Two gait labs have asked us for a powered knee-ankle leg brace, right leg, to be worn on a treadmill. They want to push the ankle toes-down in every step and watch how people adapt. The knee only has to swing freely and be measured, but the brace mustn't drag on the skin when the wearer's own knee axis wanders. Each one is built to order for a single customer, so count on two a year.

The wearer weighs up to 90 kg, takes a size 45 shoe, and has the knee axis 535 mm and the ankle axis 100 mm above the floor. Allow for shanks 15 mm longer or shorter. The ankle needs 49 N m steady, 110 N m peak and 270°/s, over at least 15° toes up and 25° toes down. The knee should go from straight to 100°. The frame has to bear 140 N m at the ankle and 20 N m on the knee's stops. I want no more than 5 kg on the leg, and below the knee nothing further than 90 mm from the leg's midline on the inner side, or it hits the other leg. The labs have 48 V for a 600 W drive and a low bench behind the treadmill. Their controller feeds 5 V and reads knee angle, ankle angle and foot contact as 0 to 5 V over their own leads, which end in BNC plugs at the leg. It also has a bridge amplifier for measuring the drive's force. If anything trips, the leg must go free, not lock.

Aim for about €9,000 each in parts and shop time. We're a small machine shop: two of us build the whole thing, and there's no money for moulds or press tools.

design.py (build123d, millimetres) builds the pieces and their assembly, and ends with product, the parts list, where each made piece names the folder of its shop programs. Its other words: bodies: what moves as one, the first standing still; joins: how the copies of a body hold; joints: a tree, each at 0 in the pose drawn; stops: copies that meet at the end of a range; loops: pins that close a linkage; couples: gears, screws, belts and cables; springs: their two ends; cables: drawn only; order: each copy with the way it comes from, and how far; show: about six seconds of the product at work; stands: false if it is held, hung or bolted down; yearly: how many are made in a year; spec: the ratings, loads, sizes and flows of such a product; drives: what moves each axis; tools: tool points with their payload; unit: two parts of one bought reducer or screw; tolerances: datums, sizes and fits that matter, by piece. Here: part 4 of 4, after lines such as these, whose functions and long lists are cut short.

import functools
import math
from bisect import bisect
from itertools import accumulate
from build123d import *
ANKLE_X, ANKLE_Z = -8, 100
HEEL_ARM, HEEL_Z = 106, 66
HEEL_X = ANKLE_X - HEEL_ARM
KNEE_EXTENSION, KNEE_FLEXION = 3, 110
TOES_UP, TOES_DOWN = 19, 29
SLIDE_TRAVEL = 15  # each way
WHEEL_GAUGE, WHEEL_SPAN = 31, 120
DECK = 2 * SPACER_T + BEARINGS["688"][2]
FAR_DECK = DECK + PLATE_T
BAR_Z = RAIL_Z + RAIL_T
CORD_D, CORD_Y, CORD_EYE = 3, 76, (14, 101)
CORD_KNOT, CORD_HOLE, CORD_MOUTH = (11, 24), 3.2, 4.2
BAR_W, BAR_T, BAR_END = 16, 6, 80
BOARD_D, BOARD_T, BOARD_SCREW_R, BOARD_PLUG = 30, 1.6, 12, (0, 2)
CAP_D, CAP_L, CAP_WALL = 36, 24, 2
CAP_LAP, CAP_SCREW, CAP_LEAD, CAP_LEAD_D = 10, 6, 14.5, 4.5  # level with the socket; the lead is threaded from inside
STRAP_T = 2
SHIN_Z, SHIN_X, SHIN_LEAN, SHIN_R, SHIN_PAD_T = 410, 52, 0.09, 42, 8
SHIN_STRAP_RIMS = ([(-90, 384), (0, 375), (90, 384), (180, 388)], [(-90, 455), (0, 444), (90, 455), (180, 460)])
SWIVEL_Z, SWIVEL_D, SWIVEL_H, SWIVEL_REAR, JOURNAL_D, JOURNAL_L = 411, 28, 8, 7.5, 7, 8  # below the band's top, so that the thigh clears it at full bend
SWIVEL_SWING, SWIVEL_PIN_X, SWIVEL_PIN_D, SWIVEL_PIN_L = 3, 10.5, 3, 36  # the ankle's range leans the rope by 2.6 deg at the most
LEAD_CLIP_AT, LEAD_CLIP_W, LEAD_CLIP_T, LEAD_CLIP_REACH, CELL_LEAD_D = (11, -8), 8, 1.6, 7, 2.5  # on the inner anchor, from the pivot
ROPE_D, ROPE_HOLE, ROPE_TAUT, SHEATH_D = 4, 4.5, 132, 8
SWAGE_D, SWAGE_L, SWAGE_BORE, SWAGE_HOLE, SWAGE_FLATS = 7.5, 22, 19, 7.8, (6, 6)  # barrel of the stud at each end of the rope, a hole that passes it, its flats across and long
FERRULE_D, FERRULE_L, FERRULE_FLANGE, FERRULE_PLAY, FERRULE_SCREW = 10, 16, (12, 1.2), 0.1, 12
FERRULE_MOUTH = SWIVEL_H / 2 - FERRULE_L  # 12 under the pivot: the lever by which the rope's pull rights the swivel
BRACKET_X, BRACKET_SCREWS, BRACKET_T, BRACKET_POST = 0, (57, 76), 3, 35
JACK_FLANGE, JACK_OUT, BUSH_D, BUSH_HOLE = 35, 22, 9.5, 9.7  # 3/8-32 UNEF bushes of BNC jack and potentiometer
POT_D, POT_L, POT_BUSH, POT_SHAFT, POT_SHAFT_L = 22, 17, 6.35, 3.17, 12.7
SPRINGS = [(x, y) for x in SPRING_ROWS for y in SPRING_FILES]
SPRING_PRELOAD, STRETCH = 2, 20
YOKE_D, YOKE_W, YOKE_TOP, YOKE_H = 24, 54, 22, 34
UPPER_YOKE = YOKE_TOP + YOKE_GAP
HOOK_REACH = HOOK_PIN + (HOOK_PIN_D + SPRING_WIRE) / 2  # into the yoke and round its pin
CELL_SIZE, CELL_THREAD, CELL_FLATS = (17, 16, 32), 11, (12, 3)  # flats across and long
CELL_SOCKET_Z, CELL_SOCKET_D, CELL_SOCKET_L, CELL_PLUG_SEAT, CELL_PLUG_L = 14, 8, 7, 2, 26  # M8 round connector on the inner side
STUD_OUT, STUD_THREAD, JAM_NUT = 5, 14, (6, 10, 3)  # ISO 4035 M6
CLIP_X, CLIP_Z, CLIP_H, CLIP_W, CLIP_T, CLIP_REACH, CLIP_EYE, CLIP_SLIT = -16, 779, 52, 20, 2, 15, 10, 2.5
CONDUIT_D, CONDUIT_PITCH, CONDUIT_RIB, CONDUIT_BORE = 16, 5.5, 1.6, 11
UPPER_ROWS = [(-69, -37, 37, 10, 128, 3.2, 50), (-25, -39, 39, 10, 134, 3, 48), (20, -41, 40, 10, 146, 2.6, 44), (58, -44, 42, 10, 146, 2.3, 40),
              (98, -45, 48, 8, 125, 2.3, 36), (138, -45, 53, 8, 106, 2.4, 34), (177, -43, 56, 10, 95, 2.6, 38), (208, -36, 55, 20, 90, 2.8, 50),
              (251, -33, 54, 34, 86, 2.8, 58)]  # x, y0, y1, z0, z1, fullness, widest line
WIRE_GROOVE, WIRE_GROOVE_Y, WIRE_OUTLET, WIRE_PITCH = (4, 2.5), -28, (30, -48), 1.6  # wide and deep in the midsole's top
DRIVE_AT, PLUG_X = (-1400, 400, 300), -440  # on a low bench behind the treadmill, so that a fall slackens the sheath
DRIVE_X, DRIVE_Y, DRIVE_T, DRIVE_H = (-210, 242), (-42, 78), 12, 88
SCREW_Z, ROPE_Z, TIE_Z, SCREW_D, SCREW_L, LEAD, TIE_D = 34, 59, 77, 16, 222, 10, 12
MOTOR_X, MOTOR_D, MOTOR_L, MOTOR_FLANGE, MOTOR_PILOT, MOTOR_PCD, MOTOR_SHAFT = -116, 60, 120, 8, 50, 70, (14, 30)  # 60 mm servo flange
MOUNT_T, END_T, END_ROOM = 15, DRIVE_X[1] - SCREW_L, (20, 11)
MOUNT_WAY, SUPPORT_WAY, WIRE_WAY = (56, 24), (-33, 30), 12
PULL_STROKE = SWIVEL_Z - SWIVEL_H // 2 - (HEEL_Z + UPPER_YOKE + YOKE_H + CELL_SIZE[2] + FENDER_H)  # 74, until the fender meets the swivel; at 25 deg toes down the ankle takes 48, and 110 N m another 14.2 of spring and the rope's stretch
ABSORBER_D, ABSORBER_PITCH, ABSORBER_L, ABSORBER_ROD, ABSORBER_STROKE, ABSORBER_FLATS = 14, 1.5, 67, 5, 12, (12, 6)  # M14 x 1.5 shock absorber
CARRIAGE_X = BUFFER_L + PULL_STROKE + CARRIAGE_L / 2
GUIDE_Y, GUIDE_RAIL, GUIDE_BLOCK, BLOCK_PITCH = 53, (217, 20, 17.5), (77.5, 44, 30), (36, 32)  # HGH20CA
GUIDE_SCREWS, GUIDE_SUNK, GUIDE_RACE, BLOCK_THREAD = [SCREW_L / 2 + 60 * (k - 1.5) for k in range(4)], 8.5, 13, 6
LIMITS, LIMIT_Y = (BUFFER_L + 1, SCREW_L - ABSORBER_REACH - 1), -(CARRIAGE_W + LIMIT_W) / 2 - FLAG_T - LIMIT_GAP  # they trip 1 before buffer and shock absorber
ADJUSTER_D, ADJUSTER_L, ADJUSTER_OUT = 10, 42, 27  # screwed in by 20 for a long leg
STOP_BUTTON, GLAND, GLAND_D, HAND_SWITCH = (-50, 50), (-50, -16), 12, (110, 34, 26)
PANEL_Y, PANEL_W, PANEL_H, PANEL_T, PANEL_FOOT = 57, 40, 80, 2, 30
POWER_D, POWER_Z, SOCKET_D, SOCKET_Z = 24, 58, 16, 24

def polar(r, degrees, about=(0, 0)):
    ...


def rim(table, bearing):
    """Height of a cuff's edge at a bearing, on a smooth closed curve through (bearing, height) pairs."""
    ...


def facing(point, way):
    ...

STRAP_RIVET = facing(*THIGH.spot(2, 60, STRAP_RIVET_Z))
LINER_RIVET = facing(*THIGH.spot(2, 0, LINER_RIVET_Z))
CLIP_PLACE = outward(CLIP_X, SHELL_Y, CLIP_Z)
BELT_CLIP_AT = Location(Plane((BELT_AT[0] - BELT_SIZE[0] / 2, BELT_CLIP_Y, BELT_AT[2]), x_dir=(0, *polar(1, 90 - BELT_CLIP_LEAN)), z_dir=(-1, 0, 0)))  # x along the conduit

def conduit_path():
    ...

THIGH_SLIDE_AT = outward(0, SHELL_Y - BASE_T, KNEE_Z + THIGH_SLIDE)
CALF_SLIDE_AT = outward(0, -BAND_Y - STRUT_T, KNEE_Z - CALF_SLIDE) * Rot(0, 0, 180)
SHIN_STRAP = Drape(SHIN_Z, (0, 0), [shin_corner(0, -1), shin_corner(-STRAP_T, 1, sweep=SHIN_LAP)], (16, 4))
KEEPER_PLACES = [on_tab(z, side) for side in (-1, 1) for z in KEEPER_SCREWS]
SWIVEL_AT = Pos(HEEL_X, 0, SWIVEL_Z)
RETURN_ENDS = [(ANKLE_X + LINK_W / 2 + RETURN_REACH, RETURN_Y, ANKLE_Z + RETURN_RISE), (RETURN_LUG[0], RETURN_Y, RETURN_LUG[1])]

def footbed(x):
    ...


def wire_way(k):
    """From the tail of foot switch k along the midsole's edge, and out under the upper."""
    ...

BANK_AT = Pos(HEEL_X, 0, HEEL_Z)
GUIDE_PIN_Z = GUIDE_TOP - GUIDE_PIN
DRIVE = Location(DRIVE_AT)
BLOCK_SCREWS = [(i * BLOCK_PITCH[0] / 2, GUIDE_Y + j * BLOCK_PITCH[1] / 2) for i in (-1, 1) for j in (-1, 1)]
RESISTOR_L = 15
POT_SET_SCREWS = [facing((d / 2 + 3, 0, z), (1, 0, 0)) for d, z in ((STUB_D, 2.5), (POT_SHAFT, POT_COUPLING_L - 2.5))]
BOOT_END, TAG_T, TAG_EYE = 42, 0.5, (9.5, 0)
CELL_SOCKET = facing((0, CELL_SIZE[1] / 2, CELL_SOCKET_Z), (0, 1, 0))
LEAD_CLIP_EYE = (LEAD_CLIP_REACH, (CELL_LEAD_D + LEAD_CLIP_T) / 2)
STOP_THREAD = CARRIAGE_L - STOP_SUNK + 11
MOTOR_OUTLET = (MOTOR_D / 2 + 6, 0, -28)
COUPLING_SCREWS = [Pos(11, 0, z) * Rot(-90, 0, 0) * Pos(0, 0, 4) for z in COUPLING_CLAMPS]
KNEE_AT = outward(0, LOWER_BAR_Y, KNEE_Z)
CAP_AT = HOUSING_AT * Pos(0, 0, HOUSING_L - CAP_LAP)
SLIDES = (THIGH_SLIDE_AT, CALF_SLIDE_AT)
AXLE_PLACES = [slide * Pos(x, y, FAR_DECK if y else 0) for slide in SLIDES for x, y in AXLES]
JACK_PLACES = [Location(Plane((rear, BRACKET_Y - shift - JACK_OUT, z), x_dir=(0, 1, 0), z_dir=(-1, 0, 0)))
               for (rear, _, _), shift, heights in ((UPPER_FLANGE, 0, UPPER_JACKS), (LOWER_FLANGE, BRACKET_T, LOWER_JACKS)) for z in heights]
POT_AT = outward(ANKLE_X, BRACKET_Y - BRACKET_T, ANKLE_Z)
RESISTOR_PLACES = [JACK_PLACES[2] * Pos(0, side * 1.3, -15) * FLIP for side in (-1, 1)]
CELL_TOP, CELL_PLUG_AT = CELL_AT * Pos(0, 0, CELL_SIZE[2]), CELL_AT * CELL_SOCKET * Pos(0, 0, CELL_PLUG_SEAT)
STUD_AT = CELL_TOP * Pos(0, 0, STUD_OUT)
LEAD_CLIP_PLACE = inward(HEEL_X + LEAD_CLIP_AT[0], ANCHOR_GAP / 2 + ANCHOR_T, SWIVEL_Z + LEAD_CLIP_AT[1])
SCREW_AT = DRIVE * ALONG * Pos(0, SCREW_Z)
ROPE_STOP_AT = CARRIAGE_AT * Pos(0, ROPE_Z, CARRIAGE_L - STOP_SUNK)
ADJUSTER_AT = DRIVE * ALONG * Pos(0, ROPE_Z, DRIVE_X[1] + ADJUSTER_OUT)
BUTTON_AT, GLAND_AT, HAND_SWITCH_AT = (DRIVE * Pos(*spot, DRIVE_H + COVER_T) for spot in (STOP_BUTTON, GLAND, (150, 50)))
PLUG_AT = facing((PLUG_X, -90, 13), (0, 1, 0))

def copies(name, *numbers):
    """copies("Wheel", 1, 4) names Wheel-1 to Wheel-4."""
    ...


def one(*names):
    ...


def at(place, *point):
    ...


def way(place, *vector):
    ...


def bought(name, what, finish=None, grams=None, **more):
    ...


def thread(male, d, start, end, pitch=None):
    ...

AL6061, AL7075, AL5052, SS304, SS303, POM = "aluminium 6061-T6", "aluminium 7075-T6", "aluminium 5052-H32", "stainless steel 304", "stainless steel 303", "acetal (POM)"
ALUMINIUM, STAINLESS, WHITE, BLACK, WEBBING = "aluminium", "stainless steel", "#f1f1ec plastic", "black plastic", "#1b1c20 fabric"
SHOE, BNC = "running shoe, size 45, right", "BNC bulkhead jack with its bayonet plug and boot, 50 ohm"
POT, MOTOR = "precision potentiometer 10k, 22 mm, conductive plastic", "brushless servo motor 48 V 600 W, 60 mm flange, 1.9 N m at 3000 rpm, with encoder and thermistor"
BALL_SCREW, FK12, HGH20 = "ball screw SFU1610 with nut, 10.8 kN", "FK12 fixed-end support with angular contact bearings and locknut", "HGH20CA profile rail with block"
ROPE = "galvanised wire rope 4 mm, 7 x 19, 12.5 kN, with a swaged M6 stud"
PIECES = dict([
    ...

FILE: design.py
    bought("Ankle pot", POT, "#1d4f9c plastic", 17, threads=[thread(True, BUSH_D, 0, -POT_BUSH, 0.8)]), bought("Ankle pot shaft", POT, STAINLESS, 1, material=SS303),
    bought("Pot coupling", "miniature Oldham coupling 3 to 3.17 mm, 12 x 15, 0.2 N m, for 1.2 mm and 3 deg of offset", ALUMINIUM, 3.5, material="aluminium",
           threads=[thread(False, 3, at(place, 0, 0, 0.3), at(place, 0, 0, -3)) for place in POT_SET_SCREWS]),
    *[bought(f"{name} resistor", f"metal film resistor {ohms}, 0.25 W, sleeved", "#7aa3c8 plastic", 0.2) for name, ohms in (("Heel", "10k"), ("Ball", "4k7"))],
    bought("BNC jack", BNC, "nickel", 9, material="brass", threads=[thread(True, BUSH_D, 0, -9, 0.8)]),
    bought("BNC plug", BNC, "nickel", 9, material="brass"), bought("BNC boot", BNC, "black rubber", 2),
    *[bought(name, "panel nut 3/8-32", "nickel", 1, material="brass", threads=[thread(False, BUSH_D, 0, 2.4, 0.8)]) for name in ("Pot nut", "Jack nut")],
    bought("Solder tag", "solder tag 3/8", "nickel", 0.3, material="brass"), bought("Cable tag", "wrap-round cable label", WHITE, 0.2),
    bought("Load cell", "in-line tension load cell 2 kN, 350 ohm bridge, M6 ends, M8 socket", ALUMINIUM, 25, material="aluminium",
           threads=[thread(False, 6, 0, CELL_THREAD), thread(False, 6, CELL_SIZE[2], CELL_SIZE[2] - CELL_THREAD),
                    thread(True, CELL_SOCKET_D, at(CELL_SOCKET, 0, 0, 0), at(CELL_SOCKET, 0, 0, CELL_SOCKET_L), 1)]),
    bought("Cell plug", "keyed round cable plug M8, 4 poles 30 V 3 A", BLACK, 5, threads=[thread(False, CELL_SOCKET_D, 0, CELL_SOCKET_L - CELL_PLUG_SEAT, 1)]),
    bought("Rope stud", ROPE, STAINLESS, 8, material=SS304, threads=[thread(True, 6, 0, -STUD_THREAD)]),
    bought("Rope stop", f"swaged stud M6 x {STOP_THREAD} for 4 mm wire rope", STAINLESS, 16, material=SS304, threads=[thread(True, 6, -20, -STOP_THREAD)]),
    bought("Taut rope", ROPE, STAINLESS, 9, material="steel"),  # the rope's straight end, which goes on as the first of the cables
    bought("Foot switch", "film switch, 18 mm, 5 V 1 mA", "#3a3a30 plastic", 0.2, material="PET"),
    bought("Sheath ferrule", "flanged, bell-mouthed ferrule for 8 mm Bowden sheath", "nickel", 5, material="brass"),
    bought("Sheath adjuster", "Bowden barrel adjuster M10", "nickel", 34, material="brass", threads=[thread(True, ADJUSTER_D, 0, -ADJUSTER_L)]),
    bought("Motor stator", MOTOR, "#2a2a2c paint", 1150, material="steel"), bought("Motor rotor", MOTOR, "steel", 450, material="steel"),
    bought("Coupling", "ball-detent safety coupling with bellows and clamping hubs, 10 to 14 mm, 37 x 60, fully releasing, adjustable 2 to 6 N m", "steel", 200, material="steel",
           threads=[thread(False, 4, at(place, 0, 0, -4.5), at(place, 0, 0, -15)) for place in COUPLING_SCREWS]),
    bought("Ball screw", BALL_SCREW, "steel", 382, material="steel"), bought("Ball nut", BALL_SCREW, "steel", 240, material="steel"),
    bought("Screw support", FK12, "blackened steel", 190, material="steel"), bought("Support rings", FK12, "steel", 35, material="steel"),
    bought("Guide rail", HGH20, "steel", 481, material="steel"),
    bought("Guide block", HGH20, "steel", 300, material="steel",
           threads=[thread(False, 5, (x, y - GUIDE_Y, GUIDE_BLOCK[2]), (x, y - GUIDE_Y, GUIDE_BLOCK[2] - BLOCK_THREAD)) for x, y in BLOCK_SCREWS]),
    bought("Buffer", "elastomer end-stop damper 17 x 25 with an M4 stud, 6 J in 8 mm", "black rubber", 8, material="rubber", threads=[thread(True, 4, 0, -10)]),
    bought("Shock absorber", "self-compensating hydraulic shock absorber M14x1.5, 20 J in 12 mm, up to 5 m/s", "nickel", 65, material="steel",
           threads=[thread(True, ABSORBER_D, ABSORBER_STROKE, ABSORBER_STROKE + ABSORBER_L, ABSORBER_PITCH)]),
    bought("Absorber nut", f"ISO4035 M{ABSORBER_D}x{ABSORBER_PITCH}"),
    bought("Travel switch", "inductive proximity switch 24 V 100 mA, 4 mm range, normally closed", "#d8b820 plastic", 8),
    bought("Stop button", "latching emergency stop button 16 mm, two opening contacts 30 V 3 A", "#c0281e plastic", 25, threads=[thread(True, SOCKET_D, 0, -9, 1)]),
    bought("Hand switch", "hand-held three-position enabling switch, two contacts 30 V 1 A", "#d8b820 plastic", 90),
    bought("Gland", f"GLAND M{GLAND_D}"), bought("Gland nut", "gland nut M12x1.5", "nickel", 3, material="brass", threads=[thread(False, GLAND_D, 0, 4, 1.5)]),
    bought("Power socket", "keyed panel socket M24, 4 poles 60 V 50 A", "nickel", 40, material="brass", threads=[thread(True, POWER_D, 0, -9, 1)]),
    bought("Power nut", "panel nut M24x1", "nickel", 5, material="brass", threads=[thread(False, POWER_D, 0, 3, 1)]),
    bought("Signal socket", "keyed panel socket M16, 24 poles 60 V 1 A", "nickel", 15, material="brass", threads=[thread(True, SOCKET_D, 0, -9, 1)]),
    bought("Panel nut", "panel nut M16x1", "nickel", 3, material="brass", threads=[thread(False, SOCKET_D, 0, 3, 1)]),
    bought("Tether plug", "keyed round cable plug, 12 poles 60 V 3 A", BLACK, 40),
])

THIGH_BODY, UPPER, LOWER, CALF, FOOT = "thigh cuff and bench", "upper knee bar", "lower knee bar", "calf frame", "foot"
SWIVEL, HANGER, BANK, CARRIAGE = "sheath swivel", "load cell", "spring bank", "carriage"
RAIL_SCREW_COPIES = {1: copies("Rail screw", 1, 2), 2: copies("Rail screw", 3, 5)}


def slider(k):
    """What is screwed to a knee bar in slide k."""
    return [f"Rail-{k}", f"Runner-{k}", f"Stop block-{k}", *RAIL_SCREW_COPIES[k], *[c for name in ("Runner pin", "Runner screw") for c in copies(name, 2 * k - 1, 2 * k)]]


BODIES = {
    THIGH_BODY: one("Thigh shell", "Drive base"),
    UPPER: [*one("Upper knee bar", "Knee pin", "Knee washer", "Knee nut", "Magnet"), *slider(1)],
    LOWER: [*one("Lower knee bar", "Knee stop pin", "Sensor housing", "Angle board", "Knee cap", "Cap screw"), *copies("Knee bush", 1, 2),
            *copies("Board screw", 1, 2), *slider(2)],
    CALF: [*one("Calf band", "Anchor plate", "Calf pad", "Shin pad", "Shin strap", "Shin tab", "Calf upright", "Inner upright",
                "Strut clamp", "Clamp washer", "Clamp bolt", "Clamp screw", "Upper spring post", "Ankle pot shaft", "Pot dowel", "Pot coupling", "Return spring",
                "Swivel stop pin", "Lead clip", "Lead clip screw"),
           "Slide plate-2", *copies("Wheel inner ring", 5, 8), *copies("Wheel spacer", 5, 8), *copies("Wheel spacer", 13, 16), *copies("Keeper screw", 1, 6),
           *[c for name in ("Wheel post", "Near axle", "Far axle") for c in copies(name, 3, 4)], *copies("Band screw", 1, 4), *copies("Anchor screw", 1, 4),
           *[c for name in ("Strap keeper", "Sheath anchor", "Lower strut", "Strut screw", "Ankle link", "Link bolt", "Link screw", "Ankle stop pin", "Ankle pin", "Ankle spacer",
                            "Ankle inner ring", "Pot set screw") for c in copies(name, 1, 2)]],
    FOOT: [*one("Sole plate", "Outer heel plate", "Inner heel plate", "Lower spring post", "Outsole", "Midsole", "Insole", "Shoe upper", "Instep strap", "Forefoot strap",
                "Upper jack bracket", "Lower jack bracket", "Ankle pot", "Pot nut", "Heel shaft", "Heel resistor", "Ball resistor"),
           *[c for name in ("Foot switch", "Ankle outer ring", "Bracket post", "Bracket washer", "Bracket screw", "Shaft screw", "Shaft spacer") for c in copies(name, 1, 2)],
           *[c for name in ("Sole screw", "Sole pin", "Strap washer", "Strap screw", "BNC jack", "BNC plug", "BNC boot", "Solder tag", "Jack nut", "Cable tag") for c in copies(name, 1, 4)]],
    BANK: [*one("Lower yoke", "Guide rod", "Guide pin", "Spring guard"), *copies("Guard screw", 1, 2), *copies("Yoke bush", 1, 2), *copies("Hook pin", 1, 2), *copies("Hook clip", 1, 2), *copies("Bank spring", 1, 8)],
    HANGER: [*one("Upper yoke", "Guide sleeve", "Yoke washer", "Load cell", "Cell plug", "Jam nut", "Rope stud", "Taut rope", "Stud fender", "Fender screw"),
             *copies("Hook pin", 3, 4), *copies("Hook clip", 3, 4)],
    SWIVEL: one("Sheath swivel", "Sheath ferrule", "Ferrule screw"),
    CARRIAGE: [*one("Carriage", "Ball nut", "Guide block", "Rope stop", "Rope washer", "Rope nut", "Switch flag"), *copies("Nut screw", 1, 4), *copies("Carriage screw", 1, 4),
               *copies("Flag screw", 1, 2)],
    "motor rotor": [*one("Motor rotor", "Coupling", "Ball screw", "Support rings", "End inner ring"), *copies("Coupling screw", 1, 2)],
    **{f"wheel {k}": [f"Wheel-{k}", f"Wheel outer ring-{k}"] for k in range(1, 9)},
}

ACROSS, UP, DOWN, OUT, IN = [0, 1, 0], [0, 0, 1], [0, 0, -1], [0, -1, 0], [0, 1, 0]
FORE, AFT = [1, 0, 0], [-1, 0, 0]
PULL, PAY = way(DRIVE, -1, 0, 0), way(DRIVE, 1, 0, 0)
ROPE_EYE, HEEL_SHAFT = [HEEL_X, 0, SWIVEL_Z], [HEEL_X, 0, HEEL_Z]
HEEL_LOWERED = polar(math.hypot(HEEL_ARM, ANKLE_Z - HEEL_Z), 180 + math.degrees(math.atan2(ANKLE_Z - HEEL_Z, HEEL_ARM)) + TOES_UP, (ANKLE_X, ANKLE_Z))
ROPE_TRAVEL = [round(SWIVEL_Z - HEEL_Z - math.dist(HEEL_LOWERED, (HEEL_X, SWIVEL_Z)), 1), PULL_STROKE]
# The rope follows both ankle and springs: it has the stroke for the ankle's whole range, and for all of the stretch up to 28 deg toes down.
# Below the springs' preload the guide pin lies at the end of its slot, and rope, bank and heel move as one.
JOINTS = [
    {"name": "thigh slide", "type": "slide", "on": THIGH_BODY, "moves": UPPER, "at": at(THIGH_SLIDE_AT, 0, WHEEL_SPAN / 2, DECK), "axis": DOWN,
     "range": [-SLIDE_TRAVEL, SLIDE_TRAVEL], "holds_by": "load"},
    {"name": "knee", "type": "hinge", "on": UPPER, "moves": LOWER, "at": at(KNEE_AT, 0, 0, 0), "axis": ACROSS, "range": [-KNEE_EXTENSION, KNEE_FLEXION],
     "holds_by": "load", "lifted": True},
    {"name": "calf slide", "type": "slide", "on": LOWER, "moves": CALF, "at": at(CALF_SLIDE_AT, 0, WHEEL_SPAN / 2, DECK), "axis": DOWN,
     "range": [-SLIDE_TRAVEL, SLIDE_TRAVEL], "holds_by": "load"},
    {"name": "ankle", "type": "hinge", "on": CALF, "moves": FOOT, "at": [ANKLE_X, 0, ANKLE_Z], "axis": ACROSS, "range": [-TOES_UP, TOES_DOWN]},
    {"name": "sheath swivel", "type": "hinge", "on": CALF, "moves": SWIVEL, "at": ROPE_EYE, "axis": ACROSS, "range": [-SWIVEL_SWING, SWIVEL_SWING]},
    {"name": "rope", "type": "slide", "on": SWIVEL, "moves": HANGER, "at": ROPE_EYE, "axis": UP, "range": ROPE_TRAVEL},
    {"name": "spring stretch", "type": "slide", "on": HANGER, "moves": BANK, "at": at(BANK_AT, 0, 0, GUIDE_PIN_Z), "axis": DOWN, "range": [0, STRETCH]},
    {"name": "carriage", "type": "slide", "on": THIGH_BODY, "moves": CARRIAGE, "at": at(DRIVE, CARRIAGE_X, GUIDE_Y, 6), "axis": PULL, "range": ROPE_TRAVEL},  # it can pay out 5 more, as slack
    {"name": "motor", "type": "hinge", "on": THIGH_BODY, "moves": "motor rotor", "at": at(SCREW_AT, 0, 0, 0), "axis": PAY},
    *[{"name": f"wheel {k}", "type": "hinge", "on": THIGH_BODY if k < 5 else CALF, "moves": f"wheel {k}", "at": at(place, 0, 0, DECK / 2), "axis": ACROSS}
      for k, place in enumerate(AXLE_PLACES, 1)],
]


def cable(d, finish, *runs):
    """A cable through runs of (body, points...); it passes each point along the line between its neighbours, unless a direction follows it."""
    stops = [(body, [round(v, 2) for v in p[:3]], list(p[3:])) for body, *points in runs for p in points]
    heading = lambda k: [round(v, 2) for v in (Vector(stops[min(k + 1, len(stops) - 1)][1]) - Vector(stops[max(k - 1, 0)][1])).normalized()]
    return {"d": d, "finish": finish, "through": [[body, point, given or heading(k)] for k, (body, point, given) in enumerate(stops)]}


def moved(points, dx=0, dy=0, dz=0):
    return [(x + dx, y + dy, z + dz, *rest) for x, y, z, *rest in points]


def in_drive(*points):
    return [at(DRIVE, *p) for p in points]


def cable_tie(body, x0, x1, y0, y1, z, finish=WHITE):
    """A tie drawn round all that lies between those sides."""
    sides = [((x0, y0), (x1, y0), FORE), ((x1, y0), (x1, y1), IN), ((x1, y1), (x0, y1), AFT), ((x0, y1), (x0, y0), OUT)]
    points = [(*(v + w * step for v, w in zip(corner, along)), z, *along) for start, end, along in sides for corner, step in ((start, 1.5), (end, -1.5))]
    return cable(1.6, finish, (body, *points, points[0]))


def ribs(body, start, end):
    """The conduit's corrugation between two of its points, as a rib wound round it."""
    place, turns = facing(start, Vector(end) - Vector(start)), int(math.dist(start, end) / CONDUIT_PITCH)
    return cable(2.5, RUBBER, (body, *[at(place, *polar(CONDUIT_D / 2 - 1.25, 45 * k), CONDUIT_PITCH * k / 8) for k in range(8 * turns + 1)]))


def shin_seam(edge, inset):
    """Stitching round the shin strap, so far above or below one of its edges."""
    for k, bearing, run in list(SHIN_STRAP.stations(10))[1:]:
        plan = SHIN_STRAP.spot(k, bearing, SHIN_Z, run)[0]
        point, normal = SHIN_STRAP.spot(k, bearing, rim(edge, math.degrees(math.atan2(plan.Y, plan.X))) + inset, run)
        yield tuple(point + normal * STRAP_T)


def on_shoe(x, bearing, lift=1):
    """A point on the upper's skin; bearing 90 is its crest, 180 the outer side."""
    k = bisect([row[0] for row in UPPER_ROWS], x)
    a, b = UPPER_ROWS[k - 1:k + 1]
    _, y0, y1, _, z1, fullness, mid = (u + (v - u) * (x - a[0]) / (b[0] - a[0]) for u, v in zip(a, b))
    c, s = (math.copysign(abs(v) ** (2 / fullness), v) for v in polar(1, bearing))
    return x, (y0 + y1) / 2 + ((y1 - y0) / 2 + lift) * c, mid + (z1 - mid + lift) * s


def centring_cord(k, cuff, bar):
    """Elastic cord, stretched by half and knotted on the plate, that draws a knee bar away from the knee; the two balance in the middle of the slides."""
    side = lambda s: [at(SLIDES[k], s * x, y, z) for x, y, z in ((*CORD_KNOT, FAR_DECK + 2), (*CORD_KNOT, DECK - 1), (CORD_KNOT[0], CORD_KNOT[1] + 6, DECK - 2.5),
                                                                  (CORD_EYE[0], CORD_EYE[1] - 6, DECK - 2.5), (*CORD_EYE, DECK), (*CORD_EYE, FAR_DECK + 1.5))]
    eye = [at(SLIDES[k], x, y, BAR_Z + BAR_T / 2) for x, y in ((-10, CORD_Y + 3), (-7, CORD_Y), (7, CORD_Y), (10, CORD_Y + 3))]
    return cable(CORD_D, "#b8935a fabric", (cuff, *side(-1)), (bar, *eye), (cuff, *reversed(side(1))))


RUBBER, BLUE_WIRE = "black rubber", "#243a78 plastic"
CUP, JACK_LUG = (0, 0, -19), (*TAG_EYE, -BRACKET_T - TAG_T)
SUPPLY_JACK, ANKLE_JACK, FOOT_JACK, KNEE_JACK = JACK_PLACES

# The tether: two loose bundles from the floor to the hip, where they are tied to the conduit under the belt's clip, and the leads to the heel begin.
FLOOR_RUN = [(-310, -225, 420), (-390, -290, 250), (-435, -280, 80), (PLUG_X, -190, 16), (*at(PLUG_AT, 0, 0, -20), *IN), (*at(PLUG_AT, 0, 0, 0), *IN)]
REAR_BUNDLE = [(-163, -8, 982), (-168, -8, 937), (-176, -12, 843), (-188, -50, 716), (-179, -105, 611), (-192, -140, 558), (-230, -165, 513)]
FRONT_BUNDLE = [(-146, -16, 960), (-136, -15, 915), (-145, -14, 829), (-147, -45, 724), (-159, -100, 617), (-182, -138, 557), (-227, -165, 508)]
CONDUIT_RUN = [tuple(p) for p in reversed(conduit_path())]
FERRULE_TOP = (*at(SWIVEL_AT, 0, 0, FERRULE_MOUTH + FERRULE_L), *UP)
BEHIND_KNEE = (-108, -1, 470)
# The sheath is lined with PTFE and greased, and turns through some 565 deg in all. From the belt it arches back and down to the drive, with 350 of slack.
# Behind the knee it bends freely above its ferrule, and near the knee's stop it lies on the thigh in its conduit.
TO_DRIVE = [(-150, 120, 1200), (-250, 175, 1270), (-385, 215, 1230), (-480, 245, 1085), (-565, 285, 830), (-690, 335, 560), (-880, 385, 395),
            (*at(ADJUSTER_AT, 0, 0, 44), *PULL), (*at(ADJUSTER_AT, 0, 0, 2), *PULL)]
SHEATH_RUN = [*CONDUIT_RUN, *TO_DRIVE]
THIGH_COAX = [(-75, -60, 547), (-62, -61, 618), (-47, -67, 666), (-32, -66, 706), (-25, -70, 738),
              *[(*at(CLIP_PLACE, 0, side * CLIP_H / 2, CLIP_REACH), *UP) for side in (-1, 1)], (-40, -68, 837)]
SPLAY, MARKER = (-81, -50, 888), [(-57, -58, 870), (-64, -55, 881)]
HIP_COAX = [(-119, -40, 942), (-134, -30, 980), (-133, -21, 1002), (-124, -9, 1020), (-118, 4, 1026), (-123, 12, 1017), (-134, 1, 997), (-141, -9, 980)]
CALF_COAX = [(-162, -82, 263), (-138, -74, 332), (-110, -66, 401), (-95, -62, 457)]
HEEL_COAX = [[(-144, -112, 94), (-166, -102, 127), (-171, -92, 186)], [(-140, -112, 106), (-162, -102, 134), (-168, -92, 186)],
             [(-116, -116, 26), (-160, -109, 70), (-181, -96, 138), (-177, -88, 200)], [(-112, -116, 52), (-154, -107, 84), (-177, -96, 138), (-174, -88, 200)]]
COAX_LAY = [polar(2.6, bearing) for bearing in (-54, -126, 18, 162, 90)]  # the fifth is the load cell's lead

# The load cell's lead is plugged in, and hangs in a loop that is some 60 longer than the toes up ask. From its clip it crosses over the anchors to the coaxial leads.
CELL_LOOP = [(HANGER, (*at(CELL_PLUG_AT, 0, 0, CELL_PLUG_L), *IN), (-119, 49, 275), (-130, 56, 261)),
             (CALF, (-138, 52, 247), (-137, 41, 260), (-131, 37, 312), (-119, 30, 362), *[(*at(LEAD_CLIP_PLACE, LEAD_CLIP_EYE[0], y, LEAD_CLIP_EYE[1]), *UP) for y in (-8, 6)],
              (-106, 18, 419), (-102, 4, 422), (-102, -18, 423), (-99, -45, 433), (-95, -59, 457))]

# The knee's lead leaves its cap, follows the lower bar, loops past the slide, and goes on as three wires that loop above the ankle.
KNEE_LEAD = [(LOWER, *[(*at(CAP_AT, 0, y, CAP_LEAD), *DOWN) for y in (BOARD_PLUG[1] - 5, -CAP_D / 2)], (-3, -120, 498), (-10.5, -98, 470), (-10.5, -93, 456), (-20, -98, 400)),
             (CALF, (-34, -96, 351), (-46, -92, 316), (-36, -84, 304), (-21, -76, 298), (-20, -77, 286), (-19, -82, 268), (-8, -82, 252.5), (3, -81, 245), (4, -68, 226))]
# Every wire that crosses the ankle bows outward on each side of the link's tie, by 15 or more beyond what the toes right down ask.
ANKLE_LOOP = [(4, -66, 226), (2, -72, 208), (-12, -80, 196), (-54, -76, 171), (-59, -78, 153), (-43, -78, 146), (-18, -79, 170), (-4, -79, 172), (9, -80, 168), (17, -100, 164), (24, -118, 147)]
DOWN_BRACKET = [(21, -115, 122), (15, -105, 97)]
OUT_OF_SHOE = [(FOOT, (30, -51, 50), (36, -47, 71), (46, -44, 90), (49, -67, 113)),
               (CALF, (46, -92, 139), (35, -100, 163), (22, -92, 174), (12, -77, 171), (11, -81, 161), (20, -99, 158), (26, -115, 144))]


def up_the_leg(k):
    """Lead k from behind the knee, through the thigh's clip and over the hip to the floor."""
    lay, bundle = COAX_LAY[k], FRONT_BUNDLE if k < 2 else [(-156, -6, 966), *moved(REAR_BUNDLE[1:], -2)]
    fan = [(x + lay[0] * spread, y + lay[1], z - lay[0] * spread * (n > 4)) for n, ((x, y, z), spread) in enumerate(zip(bundle, (1, 2, 1, 1, 3, 2, 1)))]
    splayed = MARKER if k == 2 else moved([SPLAY], 4 * lay[0], lay[1])
    return THIGH_BODY, *moved(THIGH_COAX, *lay), *splayed, *moved(HIP_COAX, *lay), *fan, *moved(FLOOR_RUN, lay[0], 0, lay[1])


def coax(k):
    return cable(3, RUBBER, (FOOT, *[(*at(JACK_PLACES[k], 0, 0, z), *AFT) for z in (BOOT_END, BOOT_END + 18)], *HEEL_COAX[k][:1]),
                 (CALF, *HEEL_COAX[k][1:], *moved(CALF_COAX, *COAX_LAY[k])), up_the_leg(k))


def in_groove(k, side):
    """One of foot switch k's two wires, from under its tail to the midsole's edge."""
    path = wire_way(k)
    count = round(path.length / 7)
    spots = [path @ (n / count) + (path % (n / count)).cross(Vector(UP)) * side * WIRE_PITCH / 2 for n in range(count + 1)]
    return [(spot.X, spot.Y, footbed(spot.X) - (1.5 if n else 0.8)) for n, spot in enumerate(spots)]


# Rails, all safety extra-low voltage and each fused in the controller's cabinet, which is left out:
#   48 V, 15 A steady, limited to 36 A: contactor, servo drive, power socket, the motor's three phases. There is no brake: a stop frees the wearer.
#   24 V, 0.3 A: signal socket; both contacts of the stop button and of the wearer's hand switch, which open the safety relay and its contactor;
#       two travel switches, which inhibit the servo drive.
#   5 V, 150 mA: signal socket, the motor's encoder and thermistor.
#   5 V, 20 mA: tether plug, first coax and its jack, angle board and potentiometer. The other three bring back ankle angle, foot contact and knee angle,
#       and their screens are the return. Against 4k7 in the cabinet, foot contact reads 5 V in the air, 3.4 on the heel, 2.5 on the ball and 2.0 flat.
#   10 V, 30 mA: tether plug, the fifth lead of the bundle, the cell plug, the load cell's bridge.
SIGNAL_PINS = (DRIVE_X[0] + 14, PANEL_Y, SOCKET_Z)
TO_SIGNAL = [(MOTOR_X + MOUNT_T + 4, *MOUNT_WAY), (MOTOR_X - 4, *MOUNT_WAY), (SIGNAL_PINS[0] + 26, PANEL_Y, SOCKET_Z), SIGNAL_PINS]
CABLES = [
    cable(ROPE_D, STAINLESS, (HANGER, (*at(STUD_AT, 0, 0, SWAGE_L), *UP)), (SWIVEL, FERRULE_TOP, BEHIND_KNEE), (THIGH_BODY, *SHEATH_RUN),
          (CARRIAGE, (*at(ROPE_STOP_AT, 0, 0, SWAGE_L), *PULL))),
    cable(SHEATH_D, RUBBER, (SWIVEL, FERRULE_TOP, BEHIND_KNEE), (THIGH_BODY, *SHEATH_RUN)),
    cable(CONDUIT_D - 2, RUBBER, (SWIVEL, FERRULE_TOP, BEHIND_KNEE), (THIGH_BODY, CONDUIT_RUN[0])),  # the conduit where it flexes behind the knee, smooth above its ribbed end
    ribs(SWIVEL, FERRULE_TOP[:3], BEHIND_KNEE),
    cable(CELL_LEAD_D, RUBBER, *CELL_LOOP, up_the_leg(4)),
    *[coax(k) for k in range(4)], cable(7, "#b8935a plastic", (THIGH_BODY, *MARKER)),
    cable(4, RUBBER, *KNEE_LEAD),
    *[cable(1.5, BLUE_WIRE, (CALF, *moved(ANKLE_LOOP, 0, -1.5 * k, 1.5 * k)), (FOOT, *moved(DOWN_BRACKET, 0, -1.5 * k), *end))
      for k, end in enumerate([((4, -114, 85), (-20, -114, 83), at(SUPPLY_JACK, *CUP)), ((16, -112, 60), (13, -116, 45), at(KNEE_JACK, *CUP)),
                               ((14, -110, 66), (8, -107, 47), (-4, -107, 43), at(KNEE_JACK, *JACK_LUG))])],
    *[cable(1.5, BLUE_WIRE, (FOOT, at(POT_AT, *polar(6, pin), POT_L + 4), at(POT_AT, *polar(9, pin), POT_L + 9), *end))
      for pin, end in ((270, ((-24, -118, 85), at(SUPPLY_JACK, *CUP))), (150, ((-26, -117, 103), at(ANKLE_JACK, *CUP))), (30, ((-12, -124, 112), (-30, -110, 111), (-42, -104, 103), at(ANKLE_JACK, *JACK_LUG))))],
    *[cable(1.5, BLUE_WIRE, (FOOT, *in_groove(k, side)),
            *[(body, *moved(points, 1.5 * k, 0.75 * side)) for body, *points in OUT_OF_SHOE], (FOOT, *moved(DOWN_BRACKET, 2 + 1.5 * k, side), (22, -110, 50), *end))
      for k in (0, 1)
      for side, end in ((1, ((26, -115, 33), at(RESISTOR_PLACES[k], 0, 0, RESISTOR_L))), (-1, ((10, -107, 27), (-4, -107, 23), at(FOOT_JACK, *JACK_LUG))))],
    centring_cord(0, THIGH_BODY, UPPER), centring_cord(1, CALF, LOWER),
    cable_tie(LOWER, -13.5, 9, -96.5, -88.5, 460), cable_tie(CALF, -23, 2, -80, -65, 296), cable_tie(CALF, -22, 7, -84, -57, 248), cable_tie(CALF, -18, 7, -71, -57, 220),
    cable_tie(CALF, -22, 14, -82, -57, 170), cable_tie(THIGH_BODY, -94, -66, -57, -45, 888), *[cable_tie(THIGH_BODY, x - 22, x + 6, -37, -8, z) for x, z in ((-139, 981), (-132, 968))],
    cable_tie(THIGH_BODY, -176, -161, -14, -3, 951), cable_tie(THIGH_BODY, -47, -34, -73, -63, 838), cable_tie(THIGH_BODY, -153, -141, -50, -40, 725, BLACK),
    cable_tie(CALF, -100, -90, -67, -57, 457, "#a3261e plastic"), cable_tie(CALF, -59, -50, -82, -74, 171), cable_tie(FOOT, 43, 50.5, -47.5, -41, 90),
    cable_tie(CALF, -167, -156, -87, -77, 265, BLACK), cable_tie(CALF, -181, -164, -96, -84, 198, BLACK), cable_tie(THIGH_BODY, -153, -117, -18, 18, 1018, BLACK),
    *[cable(1.2, "#b9b9b6 fabric", (CALF, *shin_seam(edge, inset))) for edge, inset in zip(SHIN_STRAP_RIMS, (4, -4))],
    cable(1.2, "#b9b9b6 fabric", (CALF, *[next(shin_seam(edge, inset)) for edge, inset in zip(SHIN_STRAP_RIMS, (4, -4))])),
    # the shoe's lace, with its bow, and the piping of its seams, mudguard, vent and three loops
    *[cable(3, WEBBING, (FOOT, *[on_shoe(x, 90 + side * 24 * (-1) ** n, 1.5) for n, x in enumerate(range(132, 180, 11))], on_shoe(170, 90, 6),
                         on_shoe(180, 90 + side * 30, 8), on_shoe(166, 90 + side * 44, 6), on_shoe(168, 90, 8), on_shoe(196, 90 + side * 12, 1.5))) for side in (-1, 1)],
    *[cable(1.5, "#4a4a50 fabric", (FOOT, *[on_shoe(x, 90 + side * bearing, 0.3) for x, bearing in seam]))
      for side in (-1, 1) for seam in ([(150, 48), (172, 54), (192, 68), (212, 84)], [(178, 26), (196, 32), (212, 44)], [(20, 84), (34, 72), (50, 56)],
                                       [(146, 88), (165, 88), (184, 88), (210, 86)], [(178, 72), (190, 74), (203, 81), (203, 86), (192, 86), (180, 78), (178, 72)],
                                       *[[(x, 46), (x + 1, 52), (x + 2, 58)] for x in (156, 163, 170)])],
    # the drive: three phases, encoder, stop button, hand switch, travel switches
    *[cable(4, colour, (THIGH_BODY, *in_drive((MOTOR_X + MOTOR_OUTLET[2] + 4 * k, MOTOR_OUTLET[0], SCREW_Z + 6), (MOTOR_X - 32 + 4 * k, 50 + 3 * k, 46), (DRIVE_X[0] + 36, PANEL_Y + 4 * k, POWER_Z - 2),
                                              (DRIVE_X[0] + 14, PANEL_Y + 4 * k, POWER_Z))))
      for k, colour in ((-1, "red plastic"), (0, BLACK), (1, "blue plastic"))],
    cable(4, "grey plastic", (THIGH_BODY, *in_drive((MOTOR_X + MOTOR_OUTLET[2], MOTOR_OUTLET[0], SCREW_Z - 7), (MOTOR_X - 36, 48, 25), *moved(TO_SIGNAL[2:], 0, -4)))),
    cable(4, "grey plastic", (THIGH_BODY, *in_drive((*STOP_BUTTON, DRIVE_H - 24.5), (-51, 52, 44), (-60, 56, 29), *moved(TO_SIGNAL, 0, 2, 2.5)))),
    cable(5, BLACK, (THIGH_BODY, at(HAND_SWITCH_AT, -HAND_SWITCH[0] / 2, 0, HAND_SWITCH[2] / 2), *in_drive((60, 44, 108), (10, 4, 146), (-30, -13, 158)),  # coiled, 3 m long
                     *[(*at(GLAND_AT, 0, 0, z), *DOWN) for z in (34, -10)], *in_drive((-44, 8, 60), (-40, 34, 48), (-52, 50, 32), *moved(TO_SIGNAL, 0, -2.5, 1.5)))),
    *[cable(3, "grey plastic", (THIGH_BODY, *in_drive((x - 10, LIMIT_Y, 8), *run, *moved([(2, *SUPPORT_WAY), (-END_T - 2, *SUPPORT_WAY)], 0, 0, dz), (-44, -26, 12 + dz), (-54, 0, 6 + dz),
                                                      (-58, 38, 12 + dz), *moved(TO_SIGNAL, 0, dz, -3))))
      for x, dz, run in ((LIMITS[0], -1.6, [(7, -37, 16)]), (LIMITS[1], 1.6, [(150, -36, 14), (50, -36, 30)]))],
]


def put(names, way=UP, travel=30, **more):
    return {"put": [names] if isinstance(names, str) else names, "from": way, "travel": travel, **more}


def group(name, first, *steps):
    return {"group": name, "steps": [{"put": [first] if isinstance(first, str) else first}, *steps]}


def rings(joint, k):
    return [f"{joint} outer ring-{k}", f"{joint} inner ring-{k}"]


def slide_steps(k):
    """Slide k: rail, block and runner are pinned and screwed to the knee bar, with the plate caught between them."""
    return [put(f"Rail-{k}", IN), put(RAIL_SCREW_COPIES[k], OUT), put(f"@block {k}", IN), put(f"@plate {k}", IN), put(f"Runner-{k}", IN),
            put(copies("Runner screw", 2 * k - 1, 2 * k), IN)]


def wheel_steps(k):
    """Each wheel is set on its rail from the side and gets its axle at once, the far pair first."""
    for name, first in (("Far axle", 4 * k - 1), ("Near axle", 4 * k - 3)):
        for n, axle in zip((first, first + 1), copies(name, 2 * k - 1, 2 * k)):
            yield put(f"@wheel {n}", AFT if AXLE_PLACES[n - 1].position.X < 0 else FORE, 40)
            yield put(axle, OUT, 40)


def heel_side(k, name, out, back):
    return group(f"{name} ankle", f"{name.capitalize()} heel plate-1", put(rings("Ankle", k), back, 15), put(f"Ankle spacer-{k}", out, 40), put(f"@link {k}", out, 40),
                 put(f"Ankle pin-{k}", back, 45))


TAB_WAYS, RIVET_WAY = [way(place, 0, 0, 1) for place in KEEPER_PLACES[::3]], way(STRAP_RIVET, 0, 0, 1)
DRIVE_LEFT, DRIVE_RIGHT = way(DRIVE, 0, 1, 0), way(DRIVE, 0, -1, 0)
# Every thread but the lock nuts' and those that set something is fitted with medium threadlocker, the rope's stud too; the swivel's journals and the yoke's bushes are greased.
# Rope, sheath, ferrule and adjuster are made up as one cable. Its studs pass the swivel and the end block, and the conduit is slit, so that it comes off whole and no lead is touched.
# The fender is slipped up the rope, the stud is turned with a flat to the rear and held there by its jam nut, and the fender comes down over both.
# The springs hang slack in their slots while the hook pins go in, and are stretched to take the guide pin. To change one, the guard is opened, a clip comes off each yoke and its pin slides out.
ORDER = [
    {"put": ["Thigh shell-1"]}, put("Slide base-1", OUT), put(copies("Shell washer", 1, 4), IN, 20), put(copies("Shell screw", 1, 4), IN, 20), put("Thigh liner-1", UP, 280),
    put("Cable clip-1", OUT), put("Cuff rivet-1", OUT), put("Liner rivet-1", way(LINER_RIVET, 0, 0, 1)),
    {"put": ["Conduit-1"], "from": AFT, "travel": 60}, {"put": ["Thigh strap-1"], "in_place": "wound"}, put("Cuff rivet-2", RIVET_WAY),
    group("belt", "Waist belt-1", put("Belt clip-1", AFT), put(copies("Belt rivet", 1, 2), AFT)), put("@belt", way(BELT_CLIP_AT, 1, 0, 0)),
    *[group(f"wheel {n}", f"Wheel-{n}", put(rings("Wheel", n), IN, 10), put(f"Wheel spacer-{n}", IN, 10), put(f"Wheel spacer-{n + 8}", OUT, 10)) for n in range(1, 9)],
    group("knee pin", "Knee pin-1", put("Magnet-1", OUT, 10)),
    *[group(f"block {k}", f"Stop block-{k}", put(copies("Runner pin", 2 * k - 1, 2 * k), OUT, 20)) for k in (1, 2)],
    *[group(f"plate {k}", f"Slide plate-{k}", put(copies("Wheel post", 2 * k - 1, 2 * k), IN, 10)) for k in (1, 2)],
    group("knee", "Lower knee bar-1", put("Knee stop pin-1", IN, 15), put("Knee bush-1", IN), put("Knee bush-2", OUT), put("@knee pin", OUT, 50),
          put("Upper knee bar-1", IN), put("Knee washer-1", IN), put("Knee nut-1", IN), put("Sensor housing-1", OUT), put("Angle board-1", OUT),
          put(copies("Board screw", 1, 2), OUT), put("Knee cap-1", OUT), put("Cap screw-1", DOWN, 10), *slide_steps(1), *slide_steps(2)),
    put("@knee", OUT, 40), *wheel_steps(1),
    *[group(f"link {k}", f"Ankle link-{k}", put(f"Ankle stop pin-{k}", back, 20)) for k, back in ((1, IN), (2, OUT))],
    heel_side(1, "outer", OUT, IN), heel_side(2, "inner", IN, OUT),
    group("stud", one("Rope stud", "Taut rope"), put("Jam nut-1", DOWN, 15)),
    group("upper yoke", "Upper yoke-1", put("Yoke washer-1", DOWN), put("Guide sleeve-1", DOWN, 60),
          put("Load cell-1", UP), put("@stud", UP), put("Stud fender-1", UP, 160), put("Fender screw-1", AFT, 10)),
    group("spring bank", "Lower yoke-1", put("Yoke bush-1", OUT), put("Yoke bush-2", IN), put("Guide rod-1", UP), put("@upper yoke", UP, 80),
          put(copies("Bank spring", 1, 4), AFT), put(copies("Bank spring", 5, 8), FORE), put(copies("Hook pin", 1, 4), OUT, 60),
          put(["Hook clip-1", "Hook clip-3"], AFT, 10), put(["Hook clip-2", "Hook clip-4"], FORE, 10), put("Guide pin-1", AFT),
          {"put": ["Spring guard-1"], "in_place": "wound"}, put("Guard screw-1", AFT), put("Guard screw-2", FORE),
          put("Heel shaft-1", OUT, 110), put("Shaft spacer-1", OUT), put("Shaft spacer-2", IN)),
    *[group(f"{name} bracket", f"{name.capitalize()} jack bracket-1", *[put([f"BNC {part}-{k}" for part in ("jack", "plug", "boot")], AFT) for k in jacks],
            put(copies("Solder tag", *jacks), FORE, 18), put(copies("Jack nut", *jacks), FORE, 18), *more)
      for name, jacks, more in (("upper", (1, 2), [put(one("Ankle pot", "Ankle pot shaft"), OUT), put("Pot nut-1", IN)]), ("lower", (3, 4), [put(one("Heel resistor", "Ball resistor"), FORE, 18)]))],
    group("anchors", "Sheath anchor-1", put("Swivel stop pin-1", IN, 15), put("Sheath swivel-1", IN), put("Sheath anchor-2", IN)),
    group("calf", "Calf band-1", put("Calf upright-1", OUT), put("Inner upright-1", IN), put(copies("Band screw", 1, 2), IN, 20), put(copies("Band screw", 3, 4), OUT, 20),
          put("Anchor plate-1", FORE), put("@anchors", AFT), put(copies("Anchor screw", 1, 4), AFT), put("Sheath ferrule-1", UP),
          put("Ferrule screw-1", IN, 20), put("Lead clip-1", IN), put("Lead clip screw-1", IN), put("Calf pad-1", UP, 80),
          put("Shin pad-1", UP, 100), put("Shin tab-1", FORE, 60), put("Shin strap-1", FORE, 60),
          *[put(names, out) for k, out in enumerate(TAB_WAYS) for names in (f"Strap keeper-{k + 1}", copies("Keeper screw", 3 * k + 1, 3 * k + 3))]),
    put("@calf", IN, 40), *wheel_steps(2),
    group("foot", one("Midsole", "Shoe upper"), put("Sole plate-1", DOWN), put("Outsole-1", DOWN), put(copies("Sole pin", 1, 2), OUT), put(copies("Sole pin", 3, 4), IN),
          {"put": ["Foot switch-2"], "path": [[0, 0, 15], [-160, 0, 0], [0, 0, 120]]}, put("Foot switch-1", UP, 120), put("Insole-1", UP, 120),
          {"put": ["Instep strap-1"], "in_place": "wound"}, {"put": ["Forefoot strap-1"], "in_place": "wound"},
          *[put([f"Strap {part}-{k}", f"Strap {part}-{k + 2}"], out) for k, out in ((1, OUT), (2, IN)) for part in ("washer", "screw")],
          put("@outer ankle", OUT), put(copies("Sole screw", 1, 2), OUT), put("@spring bank", IN, 120), put("Shaft screw-1", OUT),
          put("@inner ankle", IN), put([*copies("Sole screw", 3, 4), "Shaft screw-2"], IN), put("Lower strut-1", IN, 20), put("Lower strut-2", OUT, 20),
          put(["Link bolt-1", "Link screw-1"], OUT), put(["Link bolt-2", "Link screw-2", "Lower spring post-1"], IN), put("Upper spring post-1", FORE, 20), put("Return spring-1", IN),
          put("Pot dowel-1", OUT, 15), put("Pot coupling-1", OUT, 15), put(copies("Bracket post", 1, 2), OUT), put("@upper bracket", OUT), put(copies("Pot set screw", 1, 2), FORE, 10),
          put("@lower bracket", OUT),
          put(copies("Bracket washer", 1, 2), OUT), put(copies("Bracket screw", 1, 2), OUT, 50), {"put": copies("Cable tag", 1, 4), "in_place": "wound"}),
    put("@foot", DOWN, 150), put("Strut clamp-1", OUT), put("Clamp washer-1", OUT), put(one("Clamp bolt", "Clamp screw"), OUT), put(copies("Strut screw", 1, 2), IN),
    put("Cell plug-1", IN, 15),
    group("screw", one("Ball screw", "Ball nut"), put("Carriage-1", PULL, 240), put(copies("Nut screw", 1, 4), PAY), put(rings("End", 1), PAY),
          put("Switch flag-1", DRIVE_RIGHT), put(copies("Flag screw", 1, 2), DRIVE_RIGHT)),
    group("support", "Support block-1", put("Buffer-1", PAY), put("Tie rod-1", PAY), put("Tie screw-1", PULL, 40)),
    group("end", "End block-1", put("Shock absorber-1", PAY, 60), put("Absorber nut-1", PAY)),
    group("frame", "@screw", put("@support", PULL, 240), put(one("Screw support", "Support rings"), PULL, 70), put(copies("Support bolt", 1, 4), PULL),
          put("@end", PAY), put("Tie screw-2", PAY, 40), put("Coupling-1", PULL)),
    group("panel", "Socket panel-1", put(one("Power socket", "Signal socket"), PULL), put(one("Power nut", "Panel nut"), PAY)),
    group("cover", "Drive cover-1", put(one("Stop button", "Gland"), UP), put(["Panel nut-2", "Gland nut-1"], DOWN)),
    group("drive", "Drive base-1", put(copies("Wall pin", 1, 6)), put(one("Guide rail", "Guide block")), put(["Guide screw-1", "Guide screw-4"]),
          *[put(f"Guide screw-{k}", aside={"Guide block-1": way(DRIVE, shift, 0, 0)}) for k, shift in ((2, 20), (3, -30))], put(copies("Travel switch", 1, 2)), put(copies("Switch screw", 1, 4)),
          put("@frame", UP, 100), put(copies("End block screw", 1, 6), DOWN), put(copies("Carriage screw", 1, 4)),
          put("Motor mount-1", UP, 100), put(copies("Mount screw", 1, 3), DOWN), put(one("Motor stator", "Motor rotor"), PULL, 40), put(copies("Motor screw", 1, 4), PULL),
          put(copies("Coupling screw", 1, 2)), put("Rope stop-1", PAY, 200), put("Rope washer-1", PULL, 15), put("Rope nut-1", PULL, 15),
          put("Adjuster nut-1", PAY), put("Sheath adjuster-1", PAY, 50), put("@panel", UP, 70), put(copies("Panel screw", 1, 2)), put("@cover", UP, 110),
          put(["Cover screw-1", "Cover screw-3"], DRIVE_RIGHT), put(["Cover screw-2", "Cover screw-4"], DRIVE_LEFT), put("Hand switch-1")),
    put("@drive", AFT), put("Tether plug-1"),
]

# Before the order begins, each pinned set is screwed up bare and its pin holes are drilled and reamed through it, at the pins' press size:
#   runner, stop block, rail and knee bar from the runner's side, with the ground edges of rail and runner against one parallel;
#   sole plate and heel plates from outside, with the heel shaft fitted and a mandrel through both ankle eyes.
# Taken apart, the holes that slip over the pins are eased to the pins' size with a floating reamer. The pieces of a set stay together.
REAMED_TOGETHER = [["Runner", "Stop block"], ["Stop block", "Rail"], ["Rail", "Upper knee bar"], ["Rail", "Lower knee bar"],
                   ["Sole plate", "Outer heel plate"], ["Sole plate", "Inner heel plate"]]

# One stride of 1.2 s: knee, ankle, spring stretch, thigh slide, calf slide, seconds. The springs charge in stance and give their work back at push-off.
STRIDE = [(12, -14, 7, -4, -3, 0.3), (24, -18, 13, -9, -7, 0.23), (58, 22, 0, -12, -12, 0.24), (66, -4, 0, -12, -12, 0.18), (22, -16, 0, -8, -6, 0.15), (0, 0, 0, 0, 0, 0.1)]

product = {
    "name": "Tethered knee-ankle-foot orthosis",
    "yearly": 2,
    "pieces": PIECES,
    "bodies": BODIES,
    "joins": [
        *[[f"Wheel outer ring-{k}", f"Wheel-{k}", join] for k in range(1, 9) for join in ("press", "snap")],
        *[[f"Wheel spacer-{k + n}", f"Wheel inner ring-{k}", "press"] for k in range(1, 9) for n in (0, 8)],
        *[[f"{name}-{k}", f"{seat}-{(k + 1) // 2}", "press"] for name, seat in (("Wheel post", "Slide plate"), ("Runner pin", "Stop block")) for k in range(1, 5)],
        *[[bush, "Lower knee bar-1", "press"] for bush in copies("Knee bush", 1, 2)],
        ["Knee stop pin-1", "Lower knee bar-1", "press"], ["Magnet-1", "Knee pin-1", "glue"],
        ["Calf pad-1", "Calf band-1", "glue"], ["Shin pad-1", "Shin tab-1", "glue"],
        *[[f"Ankle stop pin-{k}", f"Ankle link-{k}", "press"] for k in (1, 2)],
        ["Ankle outer ring-1", "Outer heel plate-1", "press"], ["Ankle outer ring-2", "Inner heel plate-1", "press"],
        ["Pot dowel-1", "Ankle pin-1", "press"], *[[resistor, "BNC jack-3", "solder"] for resistor in one("Heel resistor", "Ball resistor")],
        *[[pin, "Sole plate-1", "press"] for pin in copies("Sole pin", 1, 4)], *[[pin, "Drive base-1", "press"] for pin in copies("Wall pin", 1, 6)],
        ["Midsole-1", "Sole plate-1", "glue"], *[[name, "Midsole-1", "glue"] for name in (*one("Outsole", "Insole"), *copies("Foot switch", 1, 2))],
        *[[f"Yoke bush-{k}", "Lower yoke-1", "press"] for k in (1, 2)],
        *[[f"Hook clip-{k}", f"Hook pin-{k}", "snap"] for k in range(1, 5)], *[["Swivel stop pin-1", anchor, "press"] for anchor in copies("Sheath anchor", 1, 2)],
        ["Guide pin-1", "Guide rod-1", "press"], ["Taut rope-1", "Rope stud-1", "crimp"], ["End inner ring-1", "Ball screw-1", "press"],
        ["Coupling-1", "Ball screw-1", "clamp"], ["Coupling-1", "Motor rotor-1", "clamp"], ["Hand switch-1", "Drive cover-1", "rests"],
        ["Belt clip-1", "Conduit-1", "clamp"], ["Thigh strap-1", "Conduit-1", "tie"],  # the strap is drawn tight over it, and closed by hook and loop
    ],
    "joints": JOINTS,
    "stops": [
        *[{"joint": joint, "at": end, "between": [f"Stop block-{k}", f"Slide plate-{k}"]} for k, joint in ((1, "thigh slide"), (2, "calf slide")) for end in (-SLIDE_TRAVEL, SLIDE_TRAVEL)],
        *[{"joint": "knee", "at": end, "between": ["Knee stop pin-1", "Upper knee bar-1"]} for end in (-KNEE_EXTENSION, KNEE_FLEXION)],
        *[{"joint": "ankle", "at": end, "between": ["Ankle stop pin-1", "Outer heel plate-1"]} for end in (-TOES_UP, TOES_DOWN)],
        *[{"joint": "spring stretch", "at": end, "between": ["Guide pin-1", "Guide sleeve-1"]} for end in (0, STRETCH)],
        *[{"joint": "sheath swivel", "at": end, "between": ["Sheath swivel-1", "Swivel stop pin-1"]} for end in (-SWIVEL_SWING, SWIVEL_SWING)],
        {"joint": "rope", "at": PULL_STROKE, "between": ["Stud fender-1", "Sheath swivel-1"]},
        {"joint": "carriage", "at": PULL_STROKE, "between": ["Carriage-1", "Buffer-1"]},
    ],
    "loops": [{"between": [BANK, FOOT], "at": HEEL_SHAFT, "axis": ACROSS}],
    "couples": [
        {"follows": "carriage", "drive": "rope", "ratio": 1, "cable": True},
        {"follows": "motor", "drive": "carriage", "ratio": 360 / LEAD, "between": ["Ball screw-1", "Ball nut-1"], "unit": True},
        *[{"follows": f"wheel {k}", "drive": "thigh slide" if k < 5 else "calf slide", "friction": True,
           "between": [f"Wheel-{k}", f"{'Runner' if (k - 1) % 4 < 2 else 'Rail'}-{1 if k < 5 else 2}"]} for k in range(1, 9)],
    ],
    "springs": [
        *[{"copy": f"Bank spring-{k}", "from": [BANK, at(BANK_AT, x, y, YOKE_TOP - HOOK_REACH)], "to": [HANGER, at(BANK_AT, x, y, UPPER_YOKE + HOOK_REACH)]} for k, (x, y) in enumerate(SPRINGS, 1)],
        {"copy": "Return spring-1", "from": [CALF, list(RETURN_ENDS[0])], "to": [FOOT, list(RETURN_ENDS[1])]},
    ],
    # The motor gives 1.9 N m steadily and 4.5 at its current limit; the screw makes that 1080 and 2500 N at 500 mm/s. The sheath passes on 0.61 of it
    # when freshly greased (friction 0.05), and half when it is due again (0.07). The heel's lever is 92 at its shortest. The stride takes 900 N rms at the screw at the most.
    # With a freshly greased sheath the coupling is set to let go when the load cell reads 1200 N, at about 3.5 N m: 133 N m on the longest lever, and short of the springs' stop.
    "drives": [{"joint": "ankle", "by": ["Motor stator-1", "Motor rotor-1"], "rated": 49, "peak": 110, "speed": 270, "brake": False}],
    "tools": [{"on": "Sole plate-1", "at": [60, 0, 40], "payload_kg": 1.5}],  # the foot of a 90 kg wearer, whose weight goes through the shoe to the belt
    "cables": CABLES,
    "order": ORDER,
    "tolerances": {"together": REAMED_TOGETHER},
    "show": [{"move": dict(zip(("knee", "ankle", "spring stretch", "thigh slide", "calf slide"), pose)), "seconds": seconds} for *pose, seconds in 4 * STRIDE],
    "stands": False,  # the orthosis is worn, and the drive is bolted to a bench from below
    # Mass, an estimate: 3 kg on the leg, and the 7.9 kg of the bench drive that is drawn with it.
    "spec": {"grams": 10900, "volts": 48, "watts": 600, "loads": [{"joint": "ankle", "newton_metres": 140}, {"joint": "knee", "newton_metres": 20}]},
}
